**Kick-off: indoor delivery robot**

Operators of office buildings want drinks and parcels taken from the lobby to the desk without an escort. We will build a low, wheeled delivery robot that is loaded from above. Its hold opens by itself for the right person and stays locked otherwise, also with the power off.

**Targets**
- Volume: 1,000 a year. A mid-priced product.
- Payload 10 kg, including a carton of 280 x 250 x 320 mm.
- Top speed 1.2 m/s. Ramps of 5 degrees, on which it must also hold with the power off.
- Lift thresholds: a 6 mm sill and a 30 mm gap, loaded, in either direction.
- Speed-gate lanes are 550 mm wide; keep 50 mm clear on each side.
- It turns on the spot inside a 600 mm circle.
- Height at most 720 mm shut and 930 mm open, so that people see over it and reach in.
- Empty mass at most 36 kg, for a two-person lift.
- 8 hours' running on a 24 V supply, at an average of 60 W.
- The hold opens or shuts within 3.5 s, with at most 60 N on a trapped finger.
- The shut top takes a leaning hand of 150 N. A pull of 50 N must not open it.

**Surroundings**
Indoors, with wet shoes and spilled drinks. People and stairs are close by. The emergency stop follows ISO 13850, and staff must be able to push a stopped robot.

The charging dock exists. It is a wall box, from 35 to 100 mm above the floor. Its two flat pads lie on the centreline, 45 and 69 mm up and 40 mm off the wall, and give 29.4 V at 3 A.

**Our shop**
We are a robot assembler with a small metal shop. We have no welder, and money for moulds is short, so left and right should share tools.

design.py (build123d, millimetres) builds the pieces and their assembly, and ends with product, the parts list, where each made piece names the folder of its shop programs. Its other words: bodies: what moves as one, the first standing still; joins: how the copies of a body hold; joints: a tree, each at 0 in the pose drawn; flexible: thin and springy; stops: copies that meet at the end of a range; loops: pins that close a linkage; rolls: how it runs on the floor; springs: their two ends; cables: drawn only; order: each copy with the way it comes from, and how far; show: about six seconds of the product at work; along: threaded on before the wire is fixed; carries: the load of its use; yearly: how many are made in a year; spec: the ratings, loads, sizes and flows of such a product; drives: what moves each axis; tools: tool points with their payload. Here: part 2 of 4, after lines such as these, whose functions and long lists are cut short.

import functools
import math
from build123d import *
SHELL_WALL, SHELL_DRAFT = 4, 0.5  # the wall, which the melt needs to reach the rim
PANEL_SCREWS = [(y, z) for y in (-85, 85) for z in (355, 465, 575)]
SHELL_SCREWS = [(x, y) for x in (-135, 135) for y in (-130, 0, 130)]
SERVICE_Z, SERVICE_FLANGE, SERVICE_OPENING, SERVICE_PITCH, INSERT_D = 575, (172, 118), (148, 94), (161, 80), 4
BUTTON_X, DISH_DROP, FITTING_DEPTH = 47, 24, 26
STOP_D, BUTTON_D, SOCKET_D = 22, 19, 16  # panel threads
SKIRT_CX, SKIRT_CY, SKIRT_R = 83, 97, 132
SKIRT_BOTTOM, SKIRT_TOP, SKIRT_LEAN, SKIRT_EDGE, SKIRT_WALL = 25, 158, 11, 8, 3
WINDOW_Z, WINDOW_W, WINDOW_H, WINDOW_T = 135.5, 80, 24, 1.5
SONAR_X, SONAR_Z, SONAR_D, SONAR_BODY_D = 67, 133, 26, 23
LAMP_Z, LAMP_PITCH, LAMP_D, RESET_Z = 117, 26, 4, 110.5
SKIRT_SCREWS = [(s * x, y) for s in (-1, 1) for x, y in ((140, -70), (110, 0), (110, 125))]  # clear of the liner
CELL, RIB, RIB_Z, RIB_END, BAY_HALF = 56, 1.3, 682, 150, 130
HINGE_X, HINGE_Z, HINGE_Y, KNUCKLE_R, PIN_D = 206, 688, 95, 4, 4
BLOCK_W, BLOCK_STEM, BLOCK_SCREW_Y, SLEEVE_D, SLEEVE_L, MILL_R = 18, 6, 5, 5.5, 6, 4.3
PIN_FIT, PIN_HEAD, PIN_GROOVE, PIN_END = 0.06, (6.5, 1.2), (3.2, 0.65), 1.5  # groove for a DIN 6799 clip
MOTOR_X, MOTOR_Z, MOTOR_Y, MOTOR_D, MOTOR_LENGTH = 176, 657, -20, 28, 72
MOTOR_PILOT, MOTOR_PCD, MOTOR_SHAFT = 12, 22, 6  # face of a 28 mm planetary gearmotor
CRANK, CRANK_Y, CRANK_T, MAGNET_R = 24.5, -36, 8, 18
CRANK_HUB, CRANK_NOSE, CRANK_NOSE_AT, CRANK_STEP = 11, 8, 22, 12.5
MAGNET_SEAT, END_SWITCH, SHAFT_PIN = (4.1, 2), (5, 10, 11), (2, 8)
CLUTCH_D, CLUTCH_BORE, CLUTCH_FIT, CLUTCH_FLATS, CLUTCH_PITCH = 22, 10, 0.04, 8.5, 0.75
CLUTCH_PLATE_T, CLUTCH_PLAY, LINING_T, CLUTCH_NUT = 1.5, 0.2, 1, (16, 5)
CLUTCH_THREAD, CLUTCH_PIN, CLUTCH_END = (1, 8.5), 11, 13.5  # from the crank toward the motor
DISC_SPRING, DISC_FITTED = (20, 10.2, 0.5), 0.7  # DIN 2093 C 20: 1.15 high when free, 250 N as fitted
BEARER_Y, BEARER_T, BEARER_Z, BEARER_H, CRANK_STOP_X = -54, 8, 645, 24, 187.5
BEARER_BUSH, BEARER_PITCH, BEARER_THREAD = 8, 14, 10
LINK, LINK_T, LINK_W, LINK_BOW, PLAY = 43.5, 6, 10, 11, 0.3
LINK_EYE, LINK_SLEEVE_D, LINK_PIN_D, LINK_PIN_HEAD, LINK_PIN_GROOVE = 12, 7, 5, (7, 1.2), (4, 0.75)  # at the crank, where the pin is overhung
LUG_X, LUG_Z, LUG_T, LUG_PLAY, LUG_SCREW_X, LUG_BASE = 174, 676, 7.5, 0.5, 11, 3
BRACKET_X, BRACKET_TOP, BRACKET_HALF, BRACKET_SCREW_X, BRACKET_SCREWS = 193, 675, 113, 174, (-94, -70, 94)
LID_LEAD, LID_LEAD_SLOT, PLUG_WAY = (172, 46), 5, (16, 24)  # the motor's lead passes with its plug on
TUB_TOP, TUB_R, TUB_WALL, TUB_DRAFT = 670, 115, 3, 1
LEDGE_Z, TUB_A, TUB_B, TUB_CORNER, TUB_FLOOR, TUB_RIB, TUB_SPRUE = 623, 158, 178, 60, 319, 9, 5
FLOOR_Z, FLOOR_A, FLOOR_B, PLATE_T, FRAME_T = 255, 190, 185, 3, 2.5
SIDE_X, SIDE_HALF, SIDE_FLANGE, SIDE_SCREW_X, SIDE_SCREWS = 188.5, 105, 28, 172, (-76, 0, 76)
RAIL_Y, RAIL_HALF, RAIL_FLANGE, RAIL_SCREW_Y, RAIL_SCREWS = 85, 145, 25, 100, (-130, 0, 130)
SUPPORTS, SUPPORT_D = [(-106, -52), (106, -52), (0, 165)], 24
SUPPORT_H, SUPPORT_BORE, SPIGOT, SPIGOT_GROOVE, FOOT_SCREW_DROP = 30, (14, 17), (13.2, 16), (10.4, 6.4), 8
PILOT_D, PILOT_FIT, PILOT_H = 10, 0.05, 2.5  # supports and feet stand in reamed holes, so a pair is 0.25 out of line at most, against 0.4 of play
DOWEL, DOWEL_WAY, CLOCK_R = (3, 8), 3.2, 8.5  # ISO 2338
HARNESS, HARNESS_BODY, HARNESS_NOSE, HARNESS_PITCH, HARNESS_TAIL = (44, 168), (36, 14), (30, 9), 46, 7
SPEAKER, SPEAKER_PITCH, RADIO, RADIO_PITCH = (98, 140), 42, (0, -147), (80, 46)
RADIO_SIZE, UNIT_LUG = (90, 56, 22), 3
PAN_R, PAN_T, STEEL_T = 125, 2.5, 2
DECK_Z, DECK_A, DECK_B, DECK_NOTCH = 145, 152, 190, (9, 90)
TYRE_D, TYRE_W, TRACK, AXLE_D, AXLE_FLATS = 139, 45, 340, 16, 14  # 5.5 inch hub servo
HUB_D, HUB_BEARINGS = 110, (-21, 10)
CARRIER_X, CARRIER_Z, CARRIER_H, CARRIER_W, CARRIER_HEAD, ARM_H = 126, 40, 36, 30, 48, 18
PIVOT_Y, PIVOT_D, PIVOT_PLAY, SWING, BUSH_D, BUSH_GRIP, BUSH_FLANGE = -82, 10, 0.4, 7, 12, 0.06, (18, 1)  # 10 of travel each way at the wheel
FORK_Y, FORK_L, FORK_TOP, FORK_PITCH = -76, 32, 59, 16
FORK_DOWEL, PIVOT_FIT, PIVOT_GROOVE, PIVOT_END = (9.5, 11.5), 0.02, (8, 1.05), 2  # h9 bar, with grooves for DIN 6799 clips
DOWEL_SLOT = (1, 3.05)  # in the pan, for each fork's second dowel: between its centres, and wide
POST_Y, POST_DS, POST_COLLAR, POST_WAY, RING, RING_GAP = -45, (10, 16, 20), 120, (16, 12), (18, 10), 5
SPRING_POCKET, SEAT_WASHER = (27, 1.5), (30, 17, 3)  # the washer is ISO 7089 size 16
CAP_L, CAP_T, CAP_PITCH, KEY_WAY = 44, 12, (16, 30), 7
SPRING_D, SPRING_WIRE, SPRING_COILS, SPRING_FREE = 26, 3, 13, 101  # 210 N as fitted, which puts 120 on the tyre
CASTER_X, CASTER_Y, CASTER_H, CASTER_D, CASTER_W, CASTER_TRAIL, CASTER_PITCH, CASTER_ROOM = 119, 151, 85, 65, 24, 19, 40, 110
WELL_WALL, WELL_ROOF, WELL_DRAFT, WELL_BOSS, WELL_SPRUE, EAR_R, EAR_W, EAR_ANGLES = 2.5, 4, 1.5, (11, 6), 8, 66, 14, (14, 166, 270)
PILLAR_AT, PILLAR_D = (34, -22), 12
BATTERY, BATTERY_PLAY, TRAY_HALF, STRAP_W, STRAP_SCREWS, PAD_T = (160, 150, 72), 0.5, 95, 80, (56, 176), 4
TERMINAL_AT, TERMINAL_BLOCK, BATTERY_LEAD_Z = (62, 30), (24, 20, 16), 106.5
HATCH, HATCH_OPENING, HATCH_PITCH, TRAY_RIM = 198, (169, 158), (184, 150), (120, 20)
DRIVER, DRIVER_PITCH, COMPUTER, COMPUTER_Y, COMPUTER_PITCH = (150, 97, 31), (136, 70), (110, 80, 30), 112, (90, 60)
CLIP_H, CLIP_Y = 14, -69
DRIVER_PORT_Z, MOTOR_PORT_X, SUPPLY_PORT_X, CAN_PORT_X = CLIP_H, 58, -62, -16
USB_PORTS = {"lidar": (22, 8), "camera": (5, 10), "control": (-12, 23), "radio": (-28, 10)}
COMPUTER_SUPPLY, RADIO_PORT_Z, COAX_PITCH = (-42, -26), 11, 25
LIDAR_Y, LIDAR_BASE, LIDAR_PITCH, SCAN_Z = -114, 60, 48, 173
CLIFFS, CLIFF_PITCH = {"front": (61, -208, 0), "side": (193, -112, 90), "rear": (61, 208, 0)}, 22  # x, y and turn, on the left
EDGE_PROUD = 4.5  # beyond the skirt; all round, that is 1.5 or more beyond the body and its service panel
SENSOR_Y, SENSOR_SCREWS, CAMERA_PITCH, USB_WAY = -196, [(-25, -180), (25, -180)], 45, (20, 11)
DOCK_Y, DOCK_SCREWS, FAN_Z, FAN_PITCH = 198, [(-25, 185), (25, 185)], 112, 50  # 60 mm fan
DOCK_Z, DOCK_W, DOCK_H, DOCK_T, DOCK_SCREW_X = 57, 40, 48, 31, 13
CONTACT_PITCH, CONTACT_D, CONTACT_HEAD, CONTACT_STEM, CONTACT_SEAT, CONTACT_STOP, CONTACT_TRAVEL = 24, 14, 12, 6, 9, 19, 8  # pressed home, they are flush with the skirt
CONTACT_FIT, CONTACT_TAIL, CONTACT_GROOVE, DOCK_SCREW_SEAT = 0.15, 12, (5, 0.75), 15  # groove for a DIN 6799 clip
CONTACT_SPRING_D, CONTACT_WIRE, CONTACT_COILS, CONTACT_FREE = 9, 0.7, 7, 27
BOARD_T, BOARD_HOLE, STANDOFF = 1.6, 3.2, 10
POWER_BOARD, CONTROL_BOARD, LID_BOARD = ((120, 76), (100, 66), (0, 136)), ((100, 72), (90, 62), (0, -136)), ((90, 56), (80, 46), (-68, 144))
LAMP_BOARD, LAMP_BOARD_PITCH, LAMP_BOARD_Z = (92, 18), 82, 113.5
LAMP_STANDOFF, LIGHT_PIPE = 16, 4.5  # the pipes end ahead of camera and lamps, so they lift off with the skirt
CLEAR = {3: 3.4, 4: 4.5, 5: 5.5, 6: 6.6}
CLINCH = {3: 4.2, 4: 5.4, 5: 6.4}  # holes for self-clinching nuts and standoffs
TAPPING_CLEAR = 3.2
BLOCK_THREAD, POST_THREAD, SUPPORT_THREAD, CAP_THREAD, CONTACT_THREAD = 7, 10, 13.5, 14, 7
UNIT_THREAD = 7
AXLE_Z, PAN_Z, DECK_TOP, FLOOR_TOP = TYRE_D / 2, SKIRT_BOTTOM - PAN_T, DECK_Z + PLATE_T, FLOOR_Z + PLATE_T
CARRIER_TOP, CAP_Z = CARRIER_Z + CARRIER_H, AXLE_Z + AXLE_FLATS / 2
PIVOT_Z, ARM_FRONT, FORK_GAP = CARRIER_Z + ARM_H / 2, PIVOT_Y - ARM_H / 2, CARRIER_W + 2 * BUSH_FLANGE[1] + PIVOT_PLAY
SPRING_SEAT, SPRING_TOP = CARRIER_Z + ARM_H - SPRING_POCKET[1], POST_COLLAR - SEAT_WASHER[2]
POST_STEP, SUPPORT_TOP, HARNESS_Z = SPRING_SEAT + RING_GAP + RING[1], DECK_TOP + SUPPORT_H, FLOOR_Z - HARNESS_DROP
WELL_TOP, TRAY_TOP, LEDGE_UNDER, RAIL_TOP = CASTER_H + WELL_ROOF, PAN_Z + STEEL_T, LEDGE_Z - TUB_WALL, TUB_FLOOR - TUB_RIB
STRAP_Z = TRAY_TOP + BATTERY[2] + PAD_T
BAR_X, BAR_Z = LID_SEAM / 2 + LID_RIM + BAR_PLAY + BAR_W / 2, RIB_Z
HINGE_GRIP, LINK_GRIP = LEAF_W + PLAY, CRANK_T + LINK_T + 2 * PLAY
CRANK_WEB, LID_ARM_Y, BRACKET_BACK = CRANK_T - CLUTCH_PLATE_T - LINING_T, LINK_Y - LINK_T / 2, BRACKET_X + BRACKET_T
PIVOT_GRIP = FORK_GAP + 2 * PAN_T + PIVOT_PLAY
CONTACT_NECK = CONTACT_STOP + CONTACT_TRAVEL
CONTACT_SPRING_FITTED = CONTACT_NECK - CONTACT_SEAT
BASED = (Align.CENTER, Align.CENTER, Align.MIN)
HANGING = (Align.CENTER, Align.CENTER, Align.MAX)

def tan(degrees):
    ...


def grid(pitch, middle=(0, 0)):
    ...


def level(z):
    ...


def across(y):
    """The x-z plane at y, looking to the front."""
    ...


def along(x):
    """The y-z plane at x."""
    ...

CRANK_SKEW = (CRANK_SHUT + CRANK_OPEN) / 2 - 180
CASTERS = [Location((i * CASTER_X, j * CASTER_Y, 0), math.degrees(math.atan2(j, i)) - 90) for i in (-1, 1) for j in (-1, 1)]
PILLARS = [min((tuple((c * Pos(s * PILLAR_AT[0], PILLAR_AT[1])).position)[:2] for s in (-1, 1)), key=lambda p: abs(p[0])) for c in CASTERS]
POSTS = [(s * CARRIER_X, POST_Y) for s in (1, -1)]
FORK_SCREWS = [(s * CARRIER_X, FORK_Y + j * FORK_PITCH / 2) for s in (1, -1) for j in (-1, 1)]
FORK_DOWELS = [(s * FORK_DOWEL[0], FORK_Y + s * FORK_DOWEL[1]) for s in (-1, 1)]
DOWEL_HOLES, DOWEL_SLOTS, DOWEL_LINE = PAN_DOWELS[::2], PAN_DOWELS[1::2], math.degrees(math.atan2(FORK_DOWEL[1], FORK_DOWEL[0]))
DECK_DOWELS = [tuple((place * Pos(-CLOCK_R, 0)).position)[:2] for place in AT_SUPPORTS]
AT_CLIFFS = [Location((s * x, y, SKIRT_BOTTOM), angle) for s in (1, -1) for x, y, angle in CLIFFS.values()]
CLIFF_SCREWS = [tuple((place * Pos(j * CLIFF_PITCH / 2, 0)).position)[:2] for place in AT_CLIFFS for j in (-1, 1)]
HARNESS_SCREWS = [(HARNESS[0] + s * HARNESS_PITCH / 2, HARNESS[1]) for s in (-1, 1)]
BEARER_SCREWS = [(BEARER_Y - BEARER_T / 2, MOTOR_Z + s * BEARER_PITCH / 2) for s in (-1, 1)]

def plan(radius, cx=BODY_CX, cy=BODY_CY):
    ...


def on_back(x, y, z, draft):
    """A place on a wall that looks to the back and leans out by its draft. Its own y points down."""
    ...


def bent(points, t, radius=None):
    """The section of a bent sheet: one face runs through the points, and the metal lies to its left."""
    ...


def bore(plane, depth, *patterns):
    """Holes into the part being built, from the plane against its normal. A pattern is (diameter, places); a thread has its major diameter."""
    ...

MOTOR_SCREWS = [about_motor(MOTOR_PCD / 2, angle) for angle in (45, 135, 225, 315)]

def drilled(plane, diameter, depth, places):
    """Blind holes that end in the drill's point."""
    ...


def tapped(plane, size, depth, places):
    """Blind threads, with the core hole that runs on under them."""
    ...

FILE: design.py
def crank_outline():
    """It lies a little askew to its pin, so that one face of the crank block stops it at both ends."""
    lean = math.degrees(math.asin((CRANK_HUB - CRANK_NOSE) / CRANK_NOSE_AT))
    with BuildSketch() as outline:
        with BuildLine():
            hub = CenterArc((0, 0), CRANK_HUB, CRANK_SKEW + 90 - lean, 180 + 2 * lean)
            nose = CenterArc(Vector(CRANK_NOSE_AT, 0).rotate(Axis.Z, CRANK_SKEW), CRANK_NOSE, CRANK_SKEW + lean - 90, 180 - 2 * lean)
            Line(hub @ 1, nose @ 0)
            Line(nose @ 1, hub @ 0)
        make_face()
    return outline.sketch


def make_crank():
    """Its top face, z = 0, looks at the motor."""
    with BuildPart() as crank:
        extrude(crank_outline(), -CRANK_T)
        bore(Plane.XY, CRANK_T, (CLUTCH_BORE, [(0, 0)]), (LINK_PIN_D, [(CRANK, 0)]))
        bore(Plane.XY, MAGNET_SEAT[1], (MAGNET_SEAT[0], [(MAGNET_R, 0)]))
        # A step takes the clutch's flange and lining, so that the link passes over them
        with Locations((CRANK_STEP, 0, -CRANK_WEB)):
            Box(CRANK_STEP + CRANK_HUB + 1, 2 * CRANK_HUB + 2, CRANK_T, align=(Align.MAX, Align.CENTER, Align.MAX), mode=Mode.SUBTRACT)
    return crank.part


def make_clutch_hub():
    """Pinned to the gear's shaft, it carries the crank between two linings. z = 0 is the crank's top face"""
    way, flange, seat, nose, shoulder = MOTOR_SHAFT / 2, CLUTCH_D / 2, (CLUTCH_BORE - CLUTCH_FIT) / 2, (CLUTCH_FLATS - CLUTCH_PLAY) / 2, CLUTCH_PLATE_T - CRANK_T
    outline = turned([(way, -CRANK_T), (flange, -CRANK_T), (flange, shoulder), (seat, shoulder), (seat, CLUTCH_THREAD[1] - 0.5), (seat - 0.5, CLUTCH_THREAD[1]),
                      (nose, CLUTCH_THREAD[1]), (nose, CLUTCH_END - 0.3), (nose - 0.3, CLUTCH_END), (way + 0.3, CLUTCH_END), (way, CLUTCH_END - 0.3)])
    with BuildPart() as hub:
        add(outline)
        # Two flats drive the pressure plate
        with Locations((0, 0, LINING_T / 2)), GridLocations(CLUTCH_FLATS + 2, 0, 2, 1):
            Box(2, CLUTCH_BORE, CLUTCH_END, align=BASED, mode=Mode.SUBTRACT)
        bore(across(-seat), 2 * seat, (SHAFT_PIN[0], [(0, CLUTCH_PIN)]))
    return hub.part


def make_clutch_plate():
    with BuildPart() as plate:
        with BuildSketch():
            Circle(CLUTCH_D / 2)
        extrude(amount=CLUTCH_PLATE_T)
        with BuildSketch():
            Circle((CLUTCH_BORE + CLUTCH_PLAY) / 2)
            Rectangle(CLUTCH_FLATS + CLUTCH_PLAY, CLUTCH_D, mode=Mode.INTERSECT)
        extrude(amount=CLUTCH_PLATE_T, mode=Mode.SUBTRACT)
    return plate.part


def crank_block_outline(corner=MILL_R):
    """About the motor's axis, which is y."""
    back, stop, nose, front = BRACKET_X - MOTOR_X, CRANK_STOP_X - MOTOR_X, -BEARER_BUSH, BEARER_Y - BEARER_T
    with BuildSketch() as outline:
        Polygon((nose, front), (back, front), (back, CRANK_Y), (stop, CRANK_Y), (stop, BEARER_Y), (nose, BEARER_Y), align=None)
        fillet(outline.vertices().group_by(Axis.X)[0], 2)
        fillet(outline.vertices().sort_by_distance((stop, BEARER_Y))[0], corner)
    return outline.sketch


def make_crank_block():
    """One leg bears the shaft's outer end. The crank meets the other when the lid is open, and again when it is locked."""
    with BuildPart() as block:
        extrude(crank_block_outline(), BEARER_H)
        bore(across(BEARER_Y - BEARER_T), BEARER_T, (BEARER_BUSH, [(0, MOTOR_Z - BEARER_Z)]))
        chamfer(block.edges().filter_by(GeomType.CIRCLE).group_by(Axis.Y)[0], 0.4)
        tapped(along(BRACKET_X - MOTOR_X), 4, BEARER_THREAD, [(y, z - BEARER_Z) for y, z in BEARER_SCREWS])
    return block.part


def make_link():
    with BuildPart() as link:
        with BuildSketch():
            with BuildLine():
                bow = SagittaArc((0, 0), (LINK, 0), LINK_BOW)
            SlotArc(bow, LINK_W)
            Circle(LINK_EYE / 2)
        extrude(amount=LINK_T)
        fillet([edge for edge in link.edges().filter_by(Axis.Z) if edge.is_interior], 4)
        bore(level(LINK_T), LINK_T, (LINK_SLEEVE_D, [(0, 0)]), (SLEEVE_D, [(LINK, 0)]))
    return link.part


def lug_outline():
    top = RIB_Z - LUG_Z
    with BuildSketch() as outline:
        with Locations((0, top)):
            Rectangle(2 * LUG_SCREW_X + 8, LUG_BASE, align=(Align.CENTER, Align.MAX))
        Rectangle(LINK_W, top, align=(Align.CENTER, Align.MIN))
        Circle(LINK_W / 2)
        fillet([v for v in outline.vertices() if abs(v.Y - top + LUG_BASE) < 0.1 and abs(v.X) < LINK_W], 2.5)
    return outline.sketch


def make_lid_lug():
    """Two of them hold the link between them."""
    with BuildPart() as lug:
        extrude(lug_outline(), LUG_T)
        bore(level(LUG_T), LUG_T, (PIN_D, [(0, 0)]))
        bore(across(RIB_Z - LUG_Z - LUG_BASE - 1), LUG_BASE + 1, (TAPPING_CLEAR, [(s * LUG_SCREW_X, LUG_T / 2) for s in (-1, 1)]))
    return lug.part


def turned(profile):
    """A round solid about z from its half section (radius, z)."""
    with BuildPart() as piece:
        with BuildSketch(Plane.XZ):
            Polygon(*profile, align=None)
        revolve(axis=Axis.Z)
    return piece.part


def pin(grip, diameter, head, groove):
    """The head's underside is at z = 0, and the shank points up."""
    r, rim, root, end = (diameter - PIN_FIT) / 2, head[0] / 2, groove[0] / 2, grip + groove[1] + PIN_END
    return turned([(0, -head[1]), (rim, -head[1]), (rim, 0), (r, 0), (r, grip), (root, grip), (root, grip + groove[1]),
                   (r, grip + groove[1]), (r, end - 0.4), (r - 0.4, end), (0, end)])


def make_hinge_pin():
    return pin(HINGE_GRIP, PIN_D, PIN_HEAD, PIN_GROOVE)


def make_link_pin():
    return pin(LINK_GRIP, LINK_PIN_D, LINK_PIN_HEAD, LINK_PIN_GROOVE)


# ---------------------------------------------------------------- Upper frame


def harness_way():
    with BuildSketch() as way:
        with Locations(HARNESS):
            RectangleRounded(HARNESS_NOSE[0] + 2, HARNESS_NOSE[1] + 2, 2)
    return way.sketch


def make_frame_floor():
    way = harness_way()
    with BuildPart() as floor:
        with BuildSketch():
            RectangleRounded(2 * FLOOR_A, 2 * FLOOR_B, 80)
            add(way, mode=Mode.SUBTRACT)
        extrude(amount=PLATE_T)
        bore(level(PLATE_T), PLATE_T, (CLINCH[4], SHELL_SCREWS), (PILOT_D, SUPPORTS), (36, [SPEAKER]),
             (CLEAR[4], SIDE_PLACES + RAIL_PLACES), (CLEAR[3], HARNESS_SCREWS), (CLINCH[3], SPEAKER_SCREWS + RADIO_SCREWS + grid(*LID_BOARD[1:])))
    return floor.part


SIDE_PLACES = [(s * SIDE_SCREW_X, s * y) for s in (1, -1) for y in SIDE_SCREWS]
RAIL_PLACES = [(s * x, s * RAIL_SCREW_Y) for s in (1, -1) for x in RAIL_SCREWS]
SPEAKER_SCREWS, RADIO_SCREWS = grid((SPEAKER_PITCH, SPEAKER_PITCH), SPEAKER), grid(RADIO_PITCH, RADIO)


def make_side_frame():
    lip = SIDE_X - SIDE_FLANGE
    section = bent([(lip, FLOOR_TOP), (SIDE_X, FLOOR_TOP), (SIDE_X, LEDGE_UNDER), (lip, LEDGE_UNDER)], FRAME_T)
    with BuildPart() as side:
        extrude(Plane.XZ * section, SIDE_HALF, both=True)
        with BuildSketch(along(SIDE_X)), Locations((0, (FLOOR_TOP + LEDGE_UNDER) / 2)), GridLocations(0, 160, 1, 2):
            RectangleRounded(130, 120, 25)
        extrude(amount=-FRAME_T, mode=Mode.SUBTRACT)
        bore(along(SIDE_X), FRAME_T, (CLEAR[3], PANEL_SCREWS))
        bore(level(FLOOR_TOP + FRAME_T), FRAME_T, (CLINCH[4], [(SIDE_SCREW_X, y) for y in SIDE_SCREWS]))
        bore(level(LEDGE_UNDER), FRAME_T, (CLINCH[4], [(BRACKET_SCREW_X, y) for y in BRACKET_SCREWS]))
        with BuildSketch(level(LEDGE_UNDER)), Locations((lip, LID_LEAD[1])):
            RectangleRounded(2 * (LID_LEAD[0] - lip) + 10, PLUG_WAY[1], 5)
        extrude(amount=-FRAME_T, mode=Mode.SUBTRACT)
    return side.part


def make_tub_rail():
    lip = RAIL_Y + RAIL_FLANGE
    section = bent([(lip, RAIL_TOP), (RAIL_Y, RAIL_TOP), (RAIL_Y, FLOOR_TOP), (lip, FLOOR_TOP)], FRAME_T)
    with BuildPart() as rail:
        extrude(Plane.YZ * section, RAIL_HALF, both=True)
        bore(level(FLOOR_TOP + FRAME_T), FRAME_T, (CLINCH[4], [(x, RAIL_SCREW_Y) for x in RAIL_SCREWS]))
    return rail.part


def post(steps, size, depth):
    """A round post from z = 0, as (diameter, up to z), chamfered and tapped at both ends."""
    profile, z = [(0, 0), (steps[0][0] / 2 - 0.5, 0)], 0.5
    for diameter, top in steps:
        profile += [(diameter / 2, z), (diameter / 2, top)]
        z = top
    outline = turned([*profile[:-1], (diameter / 2, z - 0.5), (diameter / 2 - 0.5, z), (0, z)])
    with BuildPart() as piece:
        add(outline)
        tapped(level(z), size, depth, [(0, 0)])
        tapped(Plane((0, 0, 0), z_dir=(0, 0, -1)), size, depth, [(0, 0)])
    return piece.part


POST_STEPS = [(d, z - SKIRT_BOTTOM) for d, z in zip(POST_DS, (POST_STEP, POST_COLLAR, DECK_Z))]
PILLAR_STEPS, PILOT_R = [(PILLAR_D, DECK_Z - WELL_TOP)], (PILOT_D - PILOT_FIT) / 2


def make_body_support():
    """A socket for the body's foot, with a set screw that a key reaches through the lidar's slit. A pilot places it in the deck, and a dowel clocks it."""
    r, mouth = SUPPORT_D / 2, SUPPORT_BORE[0] / 2
    outline = turned([(0, -PILOT_H), (PILOT_R - 0.4, -PILOT_H), (PILOT_R, 0.4 - PILOT_H), (PILOT_R, 0), (r - 0.5, 0), (r, 0.5),
                      (r, SUPPORT_H - 0.5), (r - 0.5, SUPPORT_H), (mouth + 1, SUPPORT_H), (0, SUPPORT_H - mouth - 1)])
    with BuildPart() as support:
        add(outline)
        drilled(level(SUPPORT_H), *SUPPORT_BORE, [(0, 0)])
        tapped(Plane((0, 0, -PILOT_H), z_dir=(0, 0, -1)), 6, SUPPORT_THREAD, [(0, 0)])
        drilled(Plane((-CLOCK_R, 0, 0), z_dir=(0, 0, -1)), *DOWEL, [(0, 0)])
        bore(along(r), r, (6, [(0, SUPPORT_H - FOOT_SCREW_DROP)]))
    return support.part


def make_body_foot():
    """z = 0 is the shoulder that stands on the support."""
    r, spigot, groove, top = SUPPORT_D / 2, SPIGOT[0] / 2, SPIGOT_GROOVE[0] / 2, FLOOR_Z - SUPPORT_TOP
    low, high = (s * SPIGOT_GROOVE[1] / 2 - FOOT_SCREW_DROP for s in (-1, 1))
    outline = turned([(0, -SPIGOT[1]), (spigot - 2, -SPIGOT[1]), (spigot, 2 - SPIGOT[1]), (spigot, low), (groove, low), (groove, high), (spigot, high), (spigot, 0),
                      (r - 0.5, 0), (r, 0.5), (r, top - 0.5), (r - 0.5, top),
                      (PILOT_R, top), (PILOT_R, top + PILOT_H - 0.4), (PILOT_R - 0.4, top + PILOT_H), (0, top + PILOT_H)])
    with BuildPart() as foot:
        add(outline)
        tapped(level(top + PILOT_H), 6, SUPPORT_THREAD, [(0, 0)])
    return foot.part


# ---------------------------------------------------------------- Chassis


def make_pillar():
    return post(PILLAR_STEPS, 5, POST_THREAD)


def make_guide_post():
    return post(POST_STEPS, 5, POST_THREAD)


def make_pivot_pin():
    """It passes through both cheeks of its bracket. z = 0 is its middle."""
    r, root, grip = (PIVOT_D - PIVOT_FIT) / 2, PIVOT_GROOVE[0] / 2, PIVOT_GRIP / 2
    end = grip + PIVOT_GROOVE[1] + PIVOT_END
    half = [(r, grip), (root, grip), (root, grip + PIVOT_GROOVE[1]), (r, grip + PIVOT_GROOVE[1]), (r, end - 0.5), (r - 0.5, end), (0, end)]
    return turned([*((radius, -z) for radius, z in half[::-1]), *half])


EARS = [(EAR_R * math.cos(math.radians(angle)), EAR_R * math.sin(math.radians(angle))) for angle in EAR_ANGLES]
EAR_PLACES = [tuple((c * Pos(u, v)).position)[:2] for c in CASTERS for u, v in EARS]
CASTER_HOLES = [tuple(Vector(p).rotate(Axis.Z, 45))[:2] for p in grid((CASTER_PITCH, CASTER_PITCH))]
PILLAR_HOLES = [(s * PILLAR_AT[0], PILLAR_AT[1]) for s in (-1, 1)]
EDGE_LEAD, CAP_SCREWS = (0, 6.5 - SKIRT_CY - PAN_R), grid(CAP_PITCH, (CARRIER_X, 0))


def pan_blank():
    with BuildPart() as pan:
        with BuildSketch():
            add(plan(PAN_R, SKIRT_CX, SKIRT_CY))
            # The battery comes in from below, with the feet of its strap
            RectangleRounded(*HATCH_OPENING, 12, mode=Mode.SUBTRACT)
            RectangleRounded(STRAP_W + 6, 2 * TRAY_HALF + 4, 4, mode=Mode.SUBTRACT)
            with GridLocations(TRACK, 0, 2, 1):
                RectangleRounded(TYRE_W + 7, TYRE_D - 9, 6, mode=Mode.SUBTRACT)
        extrude(amount=PAN_T)
        bore(level(PAN_T), PAN_T, (CASTER_ROOM, grid((2 * CASTER_X, 2 * CASTER_Y))), (CLINCH[4], grid(HATCH_PITCH)), (CLINCH[3], CLIFF_SCREWS),
             (CLEAR[5], POSTS + FORK_SCREWS + EAR_PLACES), (CLEAR[4], DOCK_SCREWS), (CLEAR[3], grid(*POWER_BOARD[1:]) + grid(*CONTROL_BOARD[1:])),
             (10, [tuple(place.position)[:2] for place in AT_CLIFFS]), (5.5, [EDGE_LEAD]))
    return pan.part


def make_chassis_pan():
    """A fork's first dowel places it. The second only gives it its direction, in a slot that points at the first."""
    blank = pan_blank()
    with BuildPart() as pan:
        add(blank)
        bore(level(PAN_T), PAN_T, (DOWEL[0], DOWEL_HOLES))
        with BuildSketch(), Locations(*DOWEL_SLOTS):
            SlotCenterToCenter(*DOWEL_SLOT, rotation=DOWEL_LINE)
        extrude(amount=PAN_T, mode=Mode.SUBTRACT)
    return pan.part


DRIVER_SCREWS, COMPUTER_SCREWS, LIDAR_SCREWS = grid(DRIVER_PITCH), grid(COMPUTER_PITCH, (0, COMPUTER_Y)), grid((LIDAR_PITCH, LIDAR_PITCH), (0, LIDAR_Y))


def make_deck():
    way = harness_way()
    with BuildPart() as deck:
        with BuildSketch():
            RectangleRounded(2 * DECK_A, 2 * DECK_B, 45)
            add(way, mode=Mode.SUBTRACT)
            # The tyres rise past it
            with GridLocations(2 * DECK_A, 0, 2, 1):
                RectangleRounded(2 * DECK_NOTCH[0], DECK_NOTCH[1], 5, mode=Mode.SUBTRACT)
        extrude(amount=PLATE_T)
        bore(level(PLATE_T), PLATE_T, (CLEAR[5], POSTS + PILLARS), (PILOT_D, SUPPORTS), (DOWEL_WAY, DECK_DOWELS), (CLINCH[4], SKIRT_SCREWS), (CLINCH[3], HARNESS_SCREWS),
             (CLEAR[4], DRIVER_SCREWS + COMPUTER_SCREWS + SENSOR_SCREWS), (CLEAR[3], LIDAR_SCREWS), (18, [(0, LIDAR_Y)]))
        # A key reaches the axle caps through these, so that a wheel is changed with the deck on
        bore(level(PLATE_T), PLATE_T, (KEY_WAY, [(s * x, y) for s in (-1, 1) for x, y in CAP_SCREWS]))
    return deck.part


def well_form(grow=0.0):
    """The room in which a caster swivels, or with grow the outside of its well."""
    foot, roof = CASTER_ROOM / 2 + grow * WELL_WALL, CASTER_H + grow * WELL_ROOF
    with BuildPart() as form:
        with Locations((0, 0, SKIRT_BOTTOM)):
            Cone(foot, foot - (roof - SKIRT_BOTTOM) * tan(WELL_DRAFT), roof - SKIRT_BOTTOM, align=BASED)
        fillet(form.edges().group_by(Axis.Z)[-1], 3 + grow * WELL_WALL)
    return form.part


def well_casting():
    """A closed well, which keeps what the caster throws up away from the boards."""
    outside, room = well_form(1), well_form()
    with BuildPart() as well:
        add(outside)
        with BuildSketch(level(SKIRT_BOTTOM)):
            for ear in EARS:
                SlotCenterPoint((0.9 * ear[0], 0.9 * ear[1]), ear, EAR_W)
        extrude(amount=WELL_ROOF, taper=3)
        with Locations(*((x, y, WELL_TOP) for x, y in CASTER_HOLES)):
            Cone(WELL_BOSS[0] / 2, WELL_BOSS[0] / 2 - WELL_BOSS[1] * tan(3), WELL_BOSS[1], align=BASED)
        # What stays of the sprue
        with Locations((0, 0, WELL_TOP)):
            Cone(WELL_SPRUE / 2, WELL_SPRUE / 2 - WELL_BOSS[1] * tan(1), WELL_BOSS[1], align=BASED)
        fillet([wire.edge() for face in well.faces().filter_by(Plane.XY) for wire in face.inner_wires()], 1)
        add(room, mode=Mode.SUBTRACT)
    return well.part


def make_caster_bracket():
    casting = well_casting()
    with BuildPart() as bracket:
        add(casting)
        bore(level(WELL_TOP + WELL_BOSS[1]), WELL_BOSS[1] + WELL_ROOF, (5, CASTER_HOLES))
        bore(level(WELL_TOP), WELL_ROOF, (CLEAR[5], PILLAR_HOLES))
        bore(level(SKIRT_BOTTOM + WELL_ROOF), WELL_ROOF, (CLEAR[5], EARS))
    return bracket.part


def make_pivot_bracket():
    """Its two dowels and the pin's holes, reamed in one jig, give the wheel its direction."""
    side = FORK_GAP / 2 + PAN_T
    section = bent([(-side, FORK_TOP), (-side, SKIRT_BOTTOM), (side, SKIRT_BOTTOM), (side, FORK_TOP)], PAN_T)
    with BuildPart() as bracket:
        extrude(across(FORK_Y) * section, FORK_L / 2, both=True)
        fillet(bracket.edges().filter_by(Axis.X).group_by(Axis.Z)[-1], 8)
        bore(along(side), 2 * side, (PIVOT_D, [(PIVOT_Y, PIVOT_Z)]))
        bore(level(SKIRT_BOTTOM + PAN_T), PAN_T, (CLINCH[5], [(0, y) for _, y in FORK_SCREWS[:2]]), (DOWEL[0], FORK_DOWELS))
    return bracket.part

def make_battery_hatch():
    with BuildPart() as hatch:
        with BuildSketch():
            RectangleRounded(HATCH, HATCH, 5)
        extrude(amount=STEEL_T)
        bore(level(STEEL_T), STEEL_T, (CLEAR[4], grid(HATCH_PITCH) + grid(STRAP_SCREWS)))
    return hatch.part


def make_battery_tray():
    side, rim = BATTERY[0] / 2 + BATTERY_PLAY + STEEL_T, PAN_Z + TRAY_RIM[1]
    with BuildPart() as tray:
        extrude(Plane.XZ * bent([(-side, rim), (-side, PAN_Z), (side, PAN_Z), (side, rim)], STEEL_T), TRAY_RIM[0] / 2, both=True)
        extrude(level(PAN_Z) * rounded_outline(STRAP_W, 2 * TRAY_HALF, 3), STEEL_T)
        fillet(tray.edges().filter_by(Axis.Z).filter_by(lambda e: abs(e.center().X) < STRAP_W and abs(e.center().Y) < TRAY_RIM[0] / 2 + 1), 10)
        bore(level(TRAY_TOP), STEEL_T, (CLEAR[4], grid(STRAP_SCREWS)))
    return tray.part


def make_battery_strap():
    leg = BATTERY[1] / 2 + BATTERY_PLAY
    section = bent([(-TRAY_HALF, TRAY_TOP), (-leg, TRAY_TOP), (-leg, STRAP_Z), (leg, STRAP_Z), (leg, TRAY_TOP), (TRAY_HALF, TRAY_TOP)], STEEL_T)
    with BuildPart() as strap:
        extrude(Plane.YZ * section, STRAP_W / 2, both=True)
        bore(level(TRAY_TOP + STEEL_T), STEEL_T, (CLINCH[4], grid(STRAP_SCREWS)))
    return strap.part


def make_sensor_bracket():
    section = bent([(SENSOR_Y + 24, DECK_Z), (SENSOR_Y, DECK_Z), (SENSOR_Y, LAMP_BOARD_Z - 9)], STEEL_T, 1.5)
    with BuildPart() as bracket:
        extrude(Plane.YZ * section, LAMP_BOARD[0] / 2 + 3, both=True)
        bore(level(DECK_Z), STEEL_T, (CLINCH[4], SENSOR_SCREWS))
        bore(across(SENSOR_Y), STEEL_T, (CLEAR[3], [(s * CAMERA_PITCH / 2, WINDOW_Z) for s in (-1, 1)]),
             (CLINCH[3], [(s * LAMP_BOARD_PITCH / 2, LAMP_BOARD_Z) for s in (-1, 1)]))
        # The camera's lead passes with its USB-A plug, 16 x 8
        with BuildSketch(across(SENSOR_Y)), Locations((0, CAMERA_LEAD_Z)):
            RectangleRounded(*USB_WAY, 2)
        extrude(amount=-STEEL_T, mode=Mode.SUBTRACT)
    return bracket.part


CAMERA_LEAD_Z = WINDOW_Z - 4
CONTACT_LEVELS, FAN_SCREWS = (DOCK_Z + CONTACT_PITCH / 2, DOCK_Z - CONTACT_PITCH / 2), grid((FAN_PITCH, FAN_PITCH), (0, FAN_Z))


def make_dock_bracket():
    section = bent([(DOCK_Y - 21, SKIRT_BOTTOM), (DOCK_Y, SKIRT_BOTTOM), (DOCK_Y, DECK_Z - 1)], STEEL_T)
    with BuildPart() as bracket:
        extrude(Plane.YZ * section, FAN_PITCH / 2 + 10, both=True)
        bore(level(SKIRT_BOTTOM + STEEL_T), STEEL_T, (CLINCH[4], DOCK_SCREWS))
        bore(across(DOCK_Y - STEEL_T), STEEL_T, (56, [(0, FAN_Z)]), (16, [(0, z) for z in CONTACT_LEVELS]),
             (CLINCH[4], FAN_SCREWS + [(s * DOCK_SCREW_X, DOCK_Z) for s in (-1, 1)]))
    return bracket.part


def rounded_outline(width, length, radius):
    with BuildSketch() as outline:
        RectangleRounded(width, length, radius)
    return outline.sketch


def carrier_outline():
    with BuildSketch() as outline:
        with Locations((0, ARM_FRONT)):
            RectangleRounded(CARRIER_W, CARRIER_HEAD / 2 - ARM_FRONT, 2, align=(Align.CENTER, Align.MIN))
    return outline.sketch


def cap_outline():
    return rounded_outline(CARRIER_W, CAP_L, 5)


def block_outline():
    return rounded_outline(DOCK_W, DOCK_H, 5)


AXLE_SLOT = (AXLE_D + 0.1, CARRIER_TOP - AXLE_Z + AXLE_FLATS / 2)


def make_wheel_carrier():
    """A swing arm, pivoted ahead of the axle. It is the same on both sides."""
    with BuildPart() as carrier:
        extrude(carrier_outline(), CARRIER_H)
        with Locations((0, -CARRIER_HEAD / 2, ARM_H)):
            Box(CARRIER_W, -ARM_FRONT, CARRIER_H, align=(Align.CENTER, Align.MAX, Align.MIN), mode=Mode.SUBTRACT)
        # The hub motor's axle lies on its flat in this slot
        with Locations((0, 0, CARRIER_H)):
            Box(CARRIER_W, *AXLE_SLOT, align=HANGING, mode=Mode.SUBTRACT)
        bore(along(CARRIER_W / 2), CARRIER_W, (BUSH_D, [(PIVOT_Y, ARM_H / 2)]))
        chamfer(carrier.edges().filter_by(GeomType.CIRCLE).filter_by(lambda e: abs(e.radius - BUSH_D / 2) < 0.01), 0.4)
        # The spring's seat, and a slot that keeps 1 clear of the post all through the swing
        bore(level(ARM_H), SPRING_POCKET[1], (SPRING_POCKET[0], [(0, POST_Y)]))
        with BuildSketch(), Locations((0, POST_Y)):
            SlotOverall(*POST_WAY, rotation=90)
        extrude(amount=ARM_H, mode=Mode.SUBTRACT)
        tapped(level(CARRIER_H), 6, CAP_THREAD, grid(CAP_PITCH))
    return carrier.part


def make_axle_cap():
    with BuildPart() as cap:
        extrude(cap_outline(), CAP_T)
        bore(level(CAP_T), CAP_T, (CLEAR[6], grid(CAP_PITCH)))
    return cap.part


def sleeve(outer, inner, length):
    with BuildPart() as piece:
        Cylinder(outer / 2, length, align=BASED)
        Cylinder(inner / 2, length, align=BASED, mode=Mode.SUBTRACT)
    return piece.part


def make_wheel_spring():
    return sleeve(SPRING_D, SPRING_D - 2 * SPRING_WIRE, SPRING_TOP - SPRING_SEAT)


def make_contact_spring():
    return sleeve(CONTACT_SPRING_D, CONTACT_SPRING_D - 2 * CONTACT_WIRE, CONTACT_SPRING_FITTED)


CONTACT_PLACES, DOCK_SCREW_PLACES = [(0, s * CONTACT_PITCH / 2) for s in (-1, 1)], [(s * DOCK_SCREW_X, 0) for s in (-1, 1)]


def make_contact_block():
    """z points out of the robot's back."""
    with BuildPart() as block:
        extrude(block_outline(), DOCK_T)
        bore(level(DOCK_T), DOCK_T, (CONTACT_STEM, CONTACT_PLACES), (CLEAR[4], DOCK_SCREW_PLACES))
        bore(level(DOCK_T), DOCK_T - CONTACT_SEAT, (CONTACT_SPRING_D + 1, CONTACT_PLACES))
        bore(level(DOCK_T), DOCK_T - CONTACT_STOP, (CONTACT_D, CONTACT_PLACES))
        bore(level(DOCK_T), DOCK_T - DOCK_SCREW_SEAT, (8, DOCK_SCREW_PLACES))
    return block.part


def make_dock_contact():
    """z = 0 is the back of the block, where its clip bears."""
    stem, head, groove, tip = (CONTACT_STEM - CONTACT_FIT) / 2, (CONTACT_D - 2 * CONTACT_FIT) / 2, CONTACT_GROOVE[0] / 2, CONTACT_NECK + CONTACT_HEAD
    outline = turned([(0, -CONTACT_TAIL), (stem - 0.4, -CONTACT_TAIL), (stem, 0.4 - CONTACT_TAIL), (stem, -CONTACT_GROOVE[1]), (groove, -CONTACT_GROOVE[1]), (groove, 0),
                      (stem, 0), (stem, CONTACT_NECK), (head, CONTACT_NECK), (head, tip - 1.5), (head - 1.5, tip), (0, tip)])
    with BuildPart() as contact:
        add(outline)
        tapped(Plane((0, 0, -CONTACT_TAIL), z_dir=(0, 0, -1)), 3, CONTACT_THREAD, [(0, 0)])
    return contact.part


# ---------------------------------------------------------------- Boards


def bare_board(size, screws):
    with BuildPart() as board:
        with BuildSketch():
            Rectangle(*size)
        extrude(amount=BOARD_T)
        bore(level(BOARD_T), BOARD_T, (BOARD_HOLE, screws))
    return board.part


def make_power_board():
    return bare_board(POWER_BOARD[0], grid(POWER_BOARD[1]))


def make_control_board():
    return bare_board(CONTROL_BOARD[0], grid(CONTROL_BOARD[1]))


def make_lid_board():
    return bare_board(LID_BOARD[0], grid(LID_BOARD[1]))


LAMP_SCREWS = [(s * LAMP_BOARD_PITCH / 2, 0) for s in (-1, 1)]


def make_lamp_board():
    return bare_board(LAMP_BOARD, LAMP_SCREWS)


# ---------------------------------------------------------------- Bought units, drawn by their outsides

AXLE_END, AXLE_SHOULDER = CARRIER_X - CARRIER_W / 2 - 3 - TRACK / 2, CARRIER_X + CARRIER_W / 2 - TRACK / 2


def make_hub_stator():
    """The axle is z, pointing outward from the tyre's middle plane."""
    outline = turned([(5.5, AXLE_END), (AXLE_D / 2, AXLE_END), (AXLE_D / 2, AXLE_SHOULDER), (10, AXLE_SHOULDER), (10, -21.1), (8.48, -21.1), (8.48, -9), (46, -9),
                      (46, 8), (8.48, 8), (8.48, 20), (0, 20), (0, AXLE_END + 2), (5.5, AXLE_END + 2)])
    with BuildPart() as stator:
        add(outline)
        with Locations((0, 0, AXLE_END)), GridLocations(AXLE_FLATS + 4, 0, 2, 1):
            Box(4, AXLE_D, AXLE_SHOULDER - AXLE_END, align=BASED, mode=Mode.SUBTRACT)
    return stator.part


def make_hub_brake():
    """Springs press it on the rotor's side; its coil draws it off."""
    return turned([(27, -14.8), (44, -14.8), (44, -9), (27, -9)])


def make_hub_rotor():
    rim, side = HUB_D / 2, TYRE_W / 2
    return turned([(10.5, -side - 0.5), (22, -side - 0.5), (30, 3 - side), (rim - 4, 3 - side), (rim - 4, -side), (rim, -side), (rim, side), (rim - 4, side), (rim - 4, side - 3),
                   (30, side - 3), (22, side + 0.5), (0, side + 0.5), (0, 21), (14, 21), (14, 20), (17.5, 20), (17.5, 10), (22, 10), (26, 15), (46.5, 15), (46.5, -15),
                   (26, -15), (22, -11), (17.5, -11), (17.5, -21), (14, -21), (14, -21.6), (10.5, -21.6)])


def make_tyre():
    with BuildPart() as tyre:
        Cylinder(TYRE_D / 2, TYRE_W)
        fillet(tyre.edges().filter_by(GeomType.CIRCLE), 9)
        Cylinder(HUB_D / 2, TYRE_W, mode=Mode.SUBTRACT)
    return tyre.part


def make_hub_bearing():
    return sleeve(35, 17, 10)


def make_caster_plate():
    under, crown = CASTER_H - 2.5, CASTER_H - 12
    race = turned([(0, crown - 3), (8, crown - 3), (8, crown - 0.1), (5, crown - 0.1), (5, crown + 4), (18, crown + 4), (20, crown + 6), (20, under), (0, under)])
    with BuildPart() as plate:
        extrude(level(under) * rounded_outline(CASTER_PITCH + 12, CASTER_PITCH + 12, 6), 2.5)
        add(race)
        bore(level(CASTER_H), 2.5, (CLEAR[5], grid((CASTER_PITCH, CASTER_PITCH))))
    return plate.part


def make_caster_fork():
    axle, crown, cheek = CASTER_D / 2, CASTER_H - 12, CASTER_W / 2 + 0.2
    with BuildPart() as fork:
        with BuildSketch(along(cheek), along(-cheek - 2)):
            Polygon((CASTER_TRAIL - 6, axle - 6), (CASTER_TRAIL + 7, axle - 6), (CASTER_TRAIL + 7, axle + 4), (13, crown + 1), (-13, crown + 1), (-13, crown - 6), align=None)
        extrude(amount=2)
        with Locations((0, 0, crown)):
            Cylinder(20, 3.95, align=BASED)
            Cylinder(5.05, 4, align=BASED, mode=Mode.SUBTRACT)
        with Locations((0, CASTER_TRAIL, axle)):
            Cylinder(3, 2 * cheek + 5, rotation=(0, 90, 0))
    return fork.part


def make_caster_wheel():
    with BuildPart() as wheel:
        Cylinder(CASTER_D / 2, CASTER_W)
        fillet(wheel.edges().filter_by(GeomType.CIRCLE), 5)
        Cylinder(3.04, CASTER_W, mode=Mode.SUBTRACT)
    return wheel.part


def make_lid_motor():
    """Gearhead, motor and encoder; the face is z = 0."""
    r = MOTOR_D / 2
    case = turned([(3.02, 2), (MOTOR_PILOT / 2, 2), (MOTOR_PILOT / 2, 0), (r - 0.5, 0), (r, -0.5), (r, -34), (r - 0.6, -34), (r - 0.6, 12 - MOTOR_LENGTH),
                   (r, 12 - MOTOR_LENGTH), (r, -MOTOR_LENGTH), (0, -MOTOR_LENGTH), (0, -10.1), (3.02, -10.1)])
    with BuildPart() as motor:
        add(case)
        with Locations((2, -13, -MOTOR_LENGTH)):
            Box(20, 8, 12, align=BASED)
        bore(Plane.XY, 6, (3, [(x - MOTOR_X, z - MOTOR_Z) for x, z in MOTOR_SCREWS]))
    return motor.part


def make_lid_motor_shaft():
    r, end = MOTOR_SHAFT / 2 - 0.01, MOTOR_Y - BEARER_Y + BEARER_T
    outline = turned([(0, -10), (r, -10), (r, end - 0.5), (r - 0.5, end), (0, end)])
    with BuildPart() as shaft:
        add(outline)
        bore(across(-MOTOR_SHAFT / 2), MOTOR_SHAFT, (SHAFT_PIN[0], [(0, MOTOR_Y - CRANK_Y - CLUTCH_PIN)]))
    return shaft.part


def make_shaft_pin():
    r, end = SHAFT_PIN[0] / 2 + 0.02, SHAFT_PIN[1] / 2
    return turned([(r - 0.4, -end), (r - 0.15, -end), (r, 0.4 - end), (r, end - 0.4), (r - 0.15, end), (r - 0.4, end)])


def unit(size, radius, thread=None, screws=()):
    """A boxed unit on z = 0, with tapped holes in that face."""
    with BuildPart() as box:
        extrude(rounded_outline(size[0], size[1], radius), size[2])
        for place in screws:
            with Locations(place):
                Cylinder(thread / 2, UNIT_THREAD, align=BASED, mode=Mode.SUBTRACT)
    return box.part


def lugged_unit(size, radius, pitch):
    """A boxed unit on z = 0, cut down to a lug at each corner."""
    with BuildPart() as box:
        extrude(rounded_outline(size[0], size[1], radius), size[2])
        with BuildSketch(level(UNIT_LUG)), GridLocations(size[0], size[1], 2, 2):
            RectangleRounded(size[0] - pitch[0] + 8, size[1] - pitch[1] + 8, 3)
        extrude(amount=size[2], mode=Mode.SUBTRACT)
        bore(level(UNIT_LUG), UNIT_LUG, (CLEAR[3], grid(pitch)))
    return box.part


CAMERA_SCREWS = [(s * CAMERA_PITCH / 2, 0) for s in (-1, 1)]


def make_battery():
    """Its socket is on top, so that the lead follows it down through the hatch."""
    with BuildPart() as battery:
        Box(*BATTERY, align=BASED)
        fillet(battery.edges(), 4)
        with Locations((*TERMINAL_AT, BATTERY[2])):
            Box(*TERMINAL_BLOCK, align=BASED)
        sockets(FRONT, (16, 9), (TERMINAL_AT[0], TERMINAL_AT[1] - TERMINAL_BLOCK[1] / 2, BATTERY_LEAD_Z - TRAY_TOP))
    return battery.part


def harness_half(height):
    """What both halves of the connector between base and body have: a flange on z = 0, a body, and a tail where the leads leave."""
    with BuildPart() as half:
        extrude(rounded_outline(HARNESS_PITCH + 8, HARNESS_BODY[1], 2), UNIT_LUG)
        extrude(rounded_outline(*HARNESS_BODY, 2), height)
        extrude(rounded_outline(*HARNESS_NOSE, 1.5), -HARNESS_TAIL)
        bore(level(UNIT_LUG), UNIT_LUG, (CLEAR[3], [(s * HARNESS_PITCH / 2, 0) for s in (-1, 1)]))
    return half.part


def make_harness_socket():
    half = harness_half(SUPPORT_H)
    with BuildPart() as socket:
        add(half)
        extrude(level(SUPPORT_H) * rounded_outline(HARNESS_NOSE[0] + 0.3, HARNESS_NOSE[1] + 0.3, 1.5), -11, mode=Mode.SUBTRACT)
        chamfer(socket.faces().sort_by(Axis.Z)[-1].inner_wires()[0].edges(), 1)
    return socket.part


def make_harness_plug():
    """Its nose enters after the body's feet have found their supports."""
    half = harness_half(HARNESS_Z - SUPPORT_TOP - 1)
    with BuildPart() as plug:
        add(half)
        extrude(rounded_outline(*HARNESS_NOSE, 1.5), HARNESS_Z - SUPPORT_TOP + 10)
        chamfer(plug.faces().sort_by(Axis.Z)[-1].edges(), 1)
    return plug.part


def sockets(way, size, *places):
    """Keyed shrouds on the unit being built, which open that way."""
    for place in places:
        with Locations(facing(way, *place)):
            Box(size[0] + 2, size[1] + 2, 6, align=BASED)
            Box(*size, 6, align=BASED, mode=Mode.SUBTRACT)
            with Locations((size[0] / 2 - 1, size[1] / 2 - 1, 0)):
                Box(2, 2, 6, align=BASED)


def make_servo_driver():
    """It hangs upside down, so that its y points to the front."""
    case = unit(DRIVER, 3, 4, grid(DRIVER_PITCH))
    with BuildPart() as driver:
        add(case)
        sockets(BACK, (20, 9), *((s * MOTOR_PORT_X, DRIVER[1] / 2, DRIVER_PORT_Z) for s in (-1, 1)))
        sockets(BACK, (10, 6), (CAN_PORT_X, DRIVER[1] / 2, DRIVER_PORT_Z))
        sockets(FRONT, (16, 9), (SUPPLY_PORT_X, -DRIVER[1] / 2, DRIVER_PORT_Z))
    return driver.part


def make_computer():
    """It hangs upside down, so that its y points to the front."""
    case = unit(COMPUTER, 5, 4, grid(COMPUTER_PITCH))
    with BuildPart() as computer:
        add(case)
        with Locations((0, 0, COMPUTER[2])), GridLocations(8, 0, 8, 1):
            Box(4, COMPUTER[1], 6, align=HANGING, mode=Mode.SUBTRACT)
        sockets(LEFT, (12, 5), *((COMPUTER[0] / 2, y, z) for y, z in USB_PORTS.values()))
        sockets(UP, (9, 7), (*COMPUTER_SUPPLY, COMPUTER[2]))
    return computer.part


def make_lidar():
    base, head = unit((LIDAR_BASE, LIDAR_BASE, 12), 7, 3, grid((LIDAR_PITCH, LIDAR_PITCH))), SCAN_Z + 10 - DECK_TOP
    with BuildPart() as lidar:
        add(base)
        with Locations((0, 0, 12)):
            Cone(27, 25, head - 12, align=BASED)
        fillet(lidar.edges().group_by(Axis.Z)[-1], 3)
        Cylinder(7, 16, align=HANGING)
    return lidar.part


def make_depth_camera():
    with BuildPart() as camera:
        with BuildSketch():
            SlotOverall(WINDOW_W - 8, WINDOW_H - 7)
        extrude(amount=17)
        with Locations((0, 0, 17)), GridLocations(22, 0, 3, 1):
            Cylinder(4, 1, align=HANGING, mode=Mode.SUBTRACT)
        with Locations(*CAMERA_SCREWS):
            Cylinder(1.5, UNIT_THREAD, align=BASED, mode=Mode.SUBTRACT)
        with Locations((0, CAMERA_LEAD_Z - WINDOW_Z)):
            Cylinder(4, STEEL_T + 2, align=HANGING)
    return camera.part


def make_sonar():
    """Two barbed arms catch behind the skirt's wall."""
    r, catch = SONAR_BODY_D / 2 - 0.1, SKIRT_WALL + 0.5
    body = turned([(0, -20), (r - 2, -20), (r - 2, -2.5), (r, -2.5), (r, 0), (SONAR_D / 2, 0), (SONAR_D / 2 - 0.4, 0.6), (0, 0.6)])
    arms = turned([(r - 2.5, -19), (r - 0.2, -19), (r - 0.2, -catch - 4), (r + 0.6, -catch - 0.5), (r + 0.6, -catch), (r - 1, -catch), (r - 1, -17), (r - 2.5, -17)])
    with BuildPart() as sonar:
        add(arms)
        Box(SONAR_D, 6, 40, mode=Mode.INTERSECT)
        add(body)
    return sonar.part


def make_light_pipe():
    r = LAMP_D / 2 - 0.05
    return turned([(0, -LIGHT_PIPE), (r - 0.3, -LIGHT_PIPE), (r, 0.5 - LIGHT_PIPE), (r, 0), (r + 0.6, 0), (r, 0.8), (0, 1)])


def make_cliff_sensor():
    with BuildPart() as sensor:
        extrude(rounded_outline(CLIFF_PITCH + 8, 14, 3), 2)
        Box(14, 14, 12, align=BASED)
        bore(level(2), 2, (3.2, [(s * CLIFF_PITCH / 2, 0) for s in (-1, 1)]))
    return sensor.part


def make_safety_edge():
    with BuildPart() as edge:
        extrude(plan(SKIRT_R + EDGE_PROUD, SKIRT_CX, SKIRT_CY), PAN_T + 2.6)
        fillet(edge.edges().group_by(Axis.Z)[0], 2)
        extrude(level(3) * plan(PAN_R + 0.1, SKIRT_CX, SKIRT_CY), PAN_T, mode=Mode.SUBTRACT)
        extrude(plan(PAN_R - 7, SKIRT_CX, SKIRT_CY), 3, mode=Mode.SUBTRACT)
        # Its lead leaves by a rubber stub through the pan
        with Locations(EDGE_LEAD):
            Cylinder(2.5, PAN_T + 6, align=BASED)
    return edge.part


def make_fan():
    with BuildPart() as fan:
        extrude(rounded_outline(60, 60, 4), 15)
        bore(level(15), 15, (57, [(0, 0)]), (4.3, grid((FAN_PITCH, FAN_PITCH))))
        Cylinder(13, 14, align=BASED)
        with PolarLocations(20, 4):
            Box(20, 3, 2, align=BASED)
        with Locations((0, 0, 8.5)), PolarLocations(19.5, 7):
            Box(15, 12, 1, rotation=(40, 0, 0))
    return fan.part


def make_speaker():
    return lugged_unit((50, 50, 18), 4, (SPEAKER_PITCH, SPEAKER_PITCH))


def make_radio():
    case = lugged_unit(RADIO_SIZE, 3, RADIO_PITCH)
    with BuildPart() as radio:
        add(case)
        sockets(LEFT, (12, 5), (RADIO_SIZE[0] / 2, 0, RADIO_PORT_Z))
        sockets(FRONT, (6, 6), *((i * COAX_PITCH, -RADIO_SIZE[1] / 2, RADIO_PORT_Z) for i in (-1, 0, 1)))
    return radio.part


def panel_fitting(thread, head):
    """A button or socket that a nut holds in the wall at z = 0."""
    r = thread / 2
    return turned([(0, -FITTING_DEPTH), (r - 1, -FITTING_DEPTH), (r - 1, -12), (r, -12), (r, 0), *head])


def make_stop_button():
    return panel_fitting(STOP_D, [(15, 0), (15, 4), (9, 4), (9, 9), (15, 10), (15, 15), (11, 18), (0, 19)])


def make_push_button():
    return panel_fitting(BUTTON_D, [(11, 0), (11, 1), (10, 2), (7.5, 2), (7.5, 1.5), (0, 1.5)])


def make_charge_socket():
    return panel_fitting(SOCKET_D, [(9.5, 0), (9.5, 2), (7.5, 2), (7.5, 6), (6, 6), (6, 1), (0, 1)])


def hexagon(flats, thread, height):
    with BuildPart() as nut:
        with BuildSketch():
            RegularPolygon(flats / 2, 6, major_radius=False)
            Circle(thread / 2, mode=Mode.SUBTRACT)
        extrude(amount=height)
    return nut.part


def panel_nut(thread):
    return hexagon(thread + 3, thread, 3)


def grommet(hole, wall, way, lip):
    r = hole / 2
    return turned([(way / 2, -lip), (r + 2, -lip), (r + 2, 0), (r, 0), (r, wall), (r + 2, wall), (r + 2, wall + lip), (way / 2, wall + lip)])


def make_ledge_plug():
    """It fills the way in the tub's ledge round a lid motor's lead, under the lead's grommet."""
    thick = TUB_WALL - 1
    with BuildPart() as plug_piece:
        extrude(rounded_outline(PLUG_WAY[0] + 0.2, PLUG_WAY[1] + 0.2, 4), thick)
        bore(level(thick), thick, (4, [(0, 0)]))
    return plug_piece.part


def make_lid_buffer():
    return turned([(0, -7), (1.1, -7), (2.1, -TUB_WALL), (1.5, -TUB_WALL), (1.5, 0), (4.5, 0), (3.5, BAR_Z - TUB_TOP), (0, BAR_Z - TUB_TOP)])


def cable_clip(d):
    """A tie on a self-adhesive stand, round a lead that runs along y."""
    with BuildPart() as clip:
        extrude(rounded_outline(16, 16, 2), 2)
        Box(3, 4, CLIP_H, align=BASED)
        with Locations((0, 0, CLIP_H)):
            Cylinder(d / 2 + 1.2, 5, rotation=(90, 0, 0))
            Cylinder(d / 2, 5, rotation=(90, 0, 0), mode=Mode.SUBTRACT)
    return clip.part


def make_ring_terminal():
    with BuildPart() as terminal:
        Cylinder(3.2, 0.8, align=BASED)
        with Locations((5, 0)):
            Box(8, 3.4, 0.8, align=BASED)
        bore(level(0.8), 0.8, (3.2, [(0, 0)]))
    return terminal.part


# ---------------------------------------------------------------- Standard parts


@functools.cache
def screw(standard, size, length):
    r, tip = size / 2, 0.12 * size
    if standard == "TAPPING":
        return turned([(0, -length), (0.3, -length), (r, 0.8 * size - length), (r, 0), (2.75, 0), (2.75, 1.4), (1.8, 2.4), (0, 2.4)])
    shank = [(0, -length), (r - tip, -length), (r, tip - length), (r, 0)]
    if standard == "ISO4026":
        head, top, key = [], 0, size / 2
    elif standard == "ISO10642":
        rim, top, key = 1.12 * size, 0, 2
        shank[-1], head = (r, r - rim), [(rim, 0)]
    elif standard == "ISO4762":
        rim = {4: 3.5, 6: 5}[size]
        head, top, key = [(rim, 0), (rim, 0.9 * size), (0.9 * rim, size)], size, size - 1
    elif standard == "ISO7380-2":
        rim, flange, dome, top, key = 6.8, 1.2, 5, 3.3, 4
        head = [(rim, 0), (rim, flange), (dome, flange), (0.8 * dome, 0.8 * top), (0.55 * dome, top)]
    else:
        rim, top, key = {3: (2.85, 1.65, 2), 4: (3.8, 2.2, 2.5), 5: (4.75, 2.75, 3)}[size]
        head = [(rim, 0), (rim, 0.15 * top), (0.8 * rim, 0.65 * top), (0.5 * rim, top)]
    outline = turned([*shank, *head, (0, top)])
    with BuildPart() as piece:
        add(outline)
        with BuildSketch(level(top)):
            RegularPolygon(key / 2, 6, major_radius=False)
        extrude(amount=-0.4 * size, mode=Mode.SUBTRACT)
    return piece.part


def button(size, length):
    return screw("ISO7380", size, length)


def e_clip(groove, outside, thickness):
    with BuildPart() as clip:
        with BuildSketch():
            Circle(outside / 2)
            Circle(groove / 2, mode=Mode.SUBTRACT)
            Polygon((0, -0.4 * groove), (outside, -0.55 * groove), (outside, 0.55 * groove), (0, 0.4 * groove), align=None, mode=Mode.SUBTRACT)
        extrude(amount=thickness)
    return clip.part


@functools.cache
def clinch_nut(size):
    (rim, top), r, shank = {3: (3.15, 1.5), 4: (3.95, 2), 5: (4.35, 2)}[size], size / 2, CLINCH[size] / 2
    return turned([(r, -0.9), (shank, -0.9), (shank, 0), (rim, 0), (rim, top), (r, top)])


def make_lock_nut():
    nut, collar = hexagon(8, 5, 4.7), turned([(2.5, 4.7), (3.75, 4.7), (3.2, 6.2), (2.5, 6.2)])
    with BuildPart() as lock_nut:
        add([nut, collar])
    return lock_nut.part


def make_dowel():
    r, length = DOWEL[0] / 2, DOWEL[1]
    return turned([(0, 0), (r - 0.3, 0), (r, 0.3), (r, length - 0.3), (r - 0.3, length), (0, length)])


def make_disc_spring():
    rim, way, t = DISC_SPRING[0] / 2, DISC_SPRING[1] / 2, DISC_SPRING[2]
    return turned([(way, DISC_FITTED - t), (rim - 0.5, 0), (rim, 0), (rim, t), (way + 0.5, DISC_FITTED), (way, DISC_FITTED)])


def make_insert():
    return turned([(1.5, -SHELL_WALL), (INSERT_D / 2, -SHELL_WALL), (INSERT_D / 2, 0), (1.5, 0)])


def make_magnet():
    return turned([(0, 0), (1.8, 0), (2, 0.2), (2, 1.8), (1.8, 2), (0, 2)])


def make_post_bush():
    """Its bore is the one that it has when pressed in."""
    r, rim, way = (BUSH_D + BUSH_GRIP) / 2, BUSH_FLANGE[0] / 2, (PIVOT_D + PIN_FIT) / 2
    return turned([(way, -9), (r - 0.2, -9), (r, -8.5), (r, 0), (rim, 0), (rim, BUSH_FLANGE[1]), (way, BUSH_FLANGE[1])])


# ---------------------------------------------------------------- Places

UP, DOWN, FRONT, BACK, LEFT, RIGHT = (0, 0, 1), (0, 0, -1), (0, -1, 0), (0, 1, 0), (1, 0, 0), (-1, 0, 0)
SIDES = [Location(), Rot(0, 0, 180)]  # the robot's left is +x


def facing(way, x, y, z):
    """A place whose z points that way."""
    return Plane((x, y, z), x_dir=BACK if way[0] else LEFT, z_dir=way).location


def spread(piece, way, z, places):
    return [facing(way, x, y, z) * piece for x, y in places]


def both(piece, *places):
    """Copies on the left, then the same on the right."""
    return [side * place * piece for side in SIDES for place in places or [Location()]]


def paired(piece, *places):
    """Copies on the left swing arm, then on the right one, both the same way round."""
    return [Pos(s * CARRIER_X, 0, 0) * place * piece for s in (1, -1) for place in places or [Location()]]


def on_tub(x, z):
    return on_back(x, TUB_B - (LEDGE_UNDER - z) * tan(TUB_DRAFT), z, TUB_DRAFT).location


WHEEL = Pos(TRACK / 2, 0, AXLE_Z) * Rot(0, 90, 0)
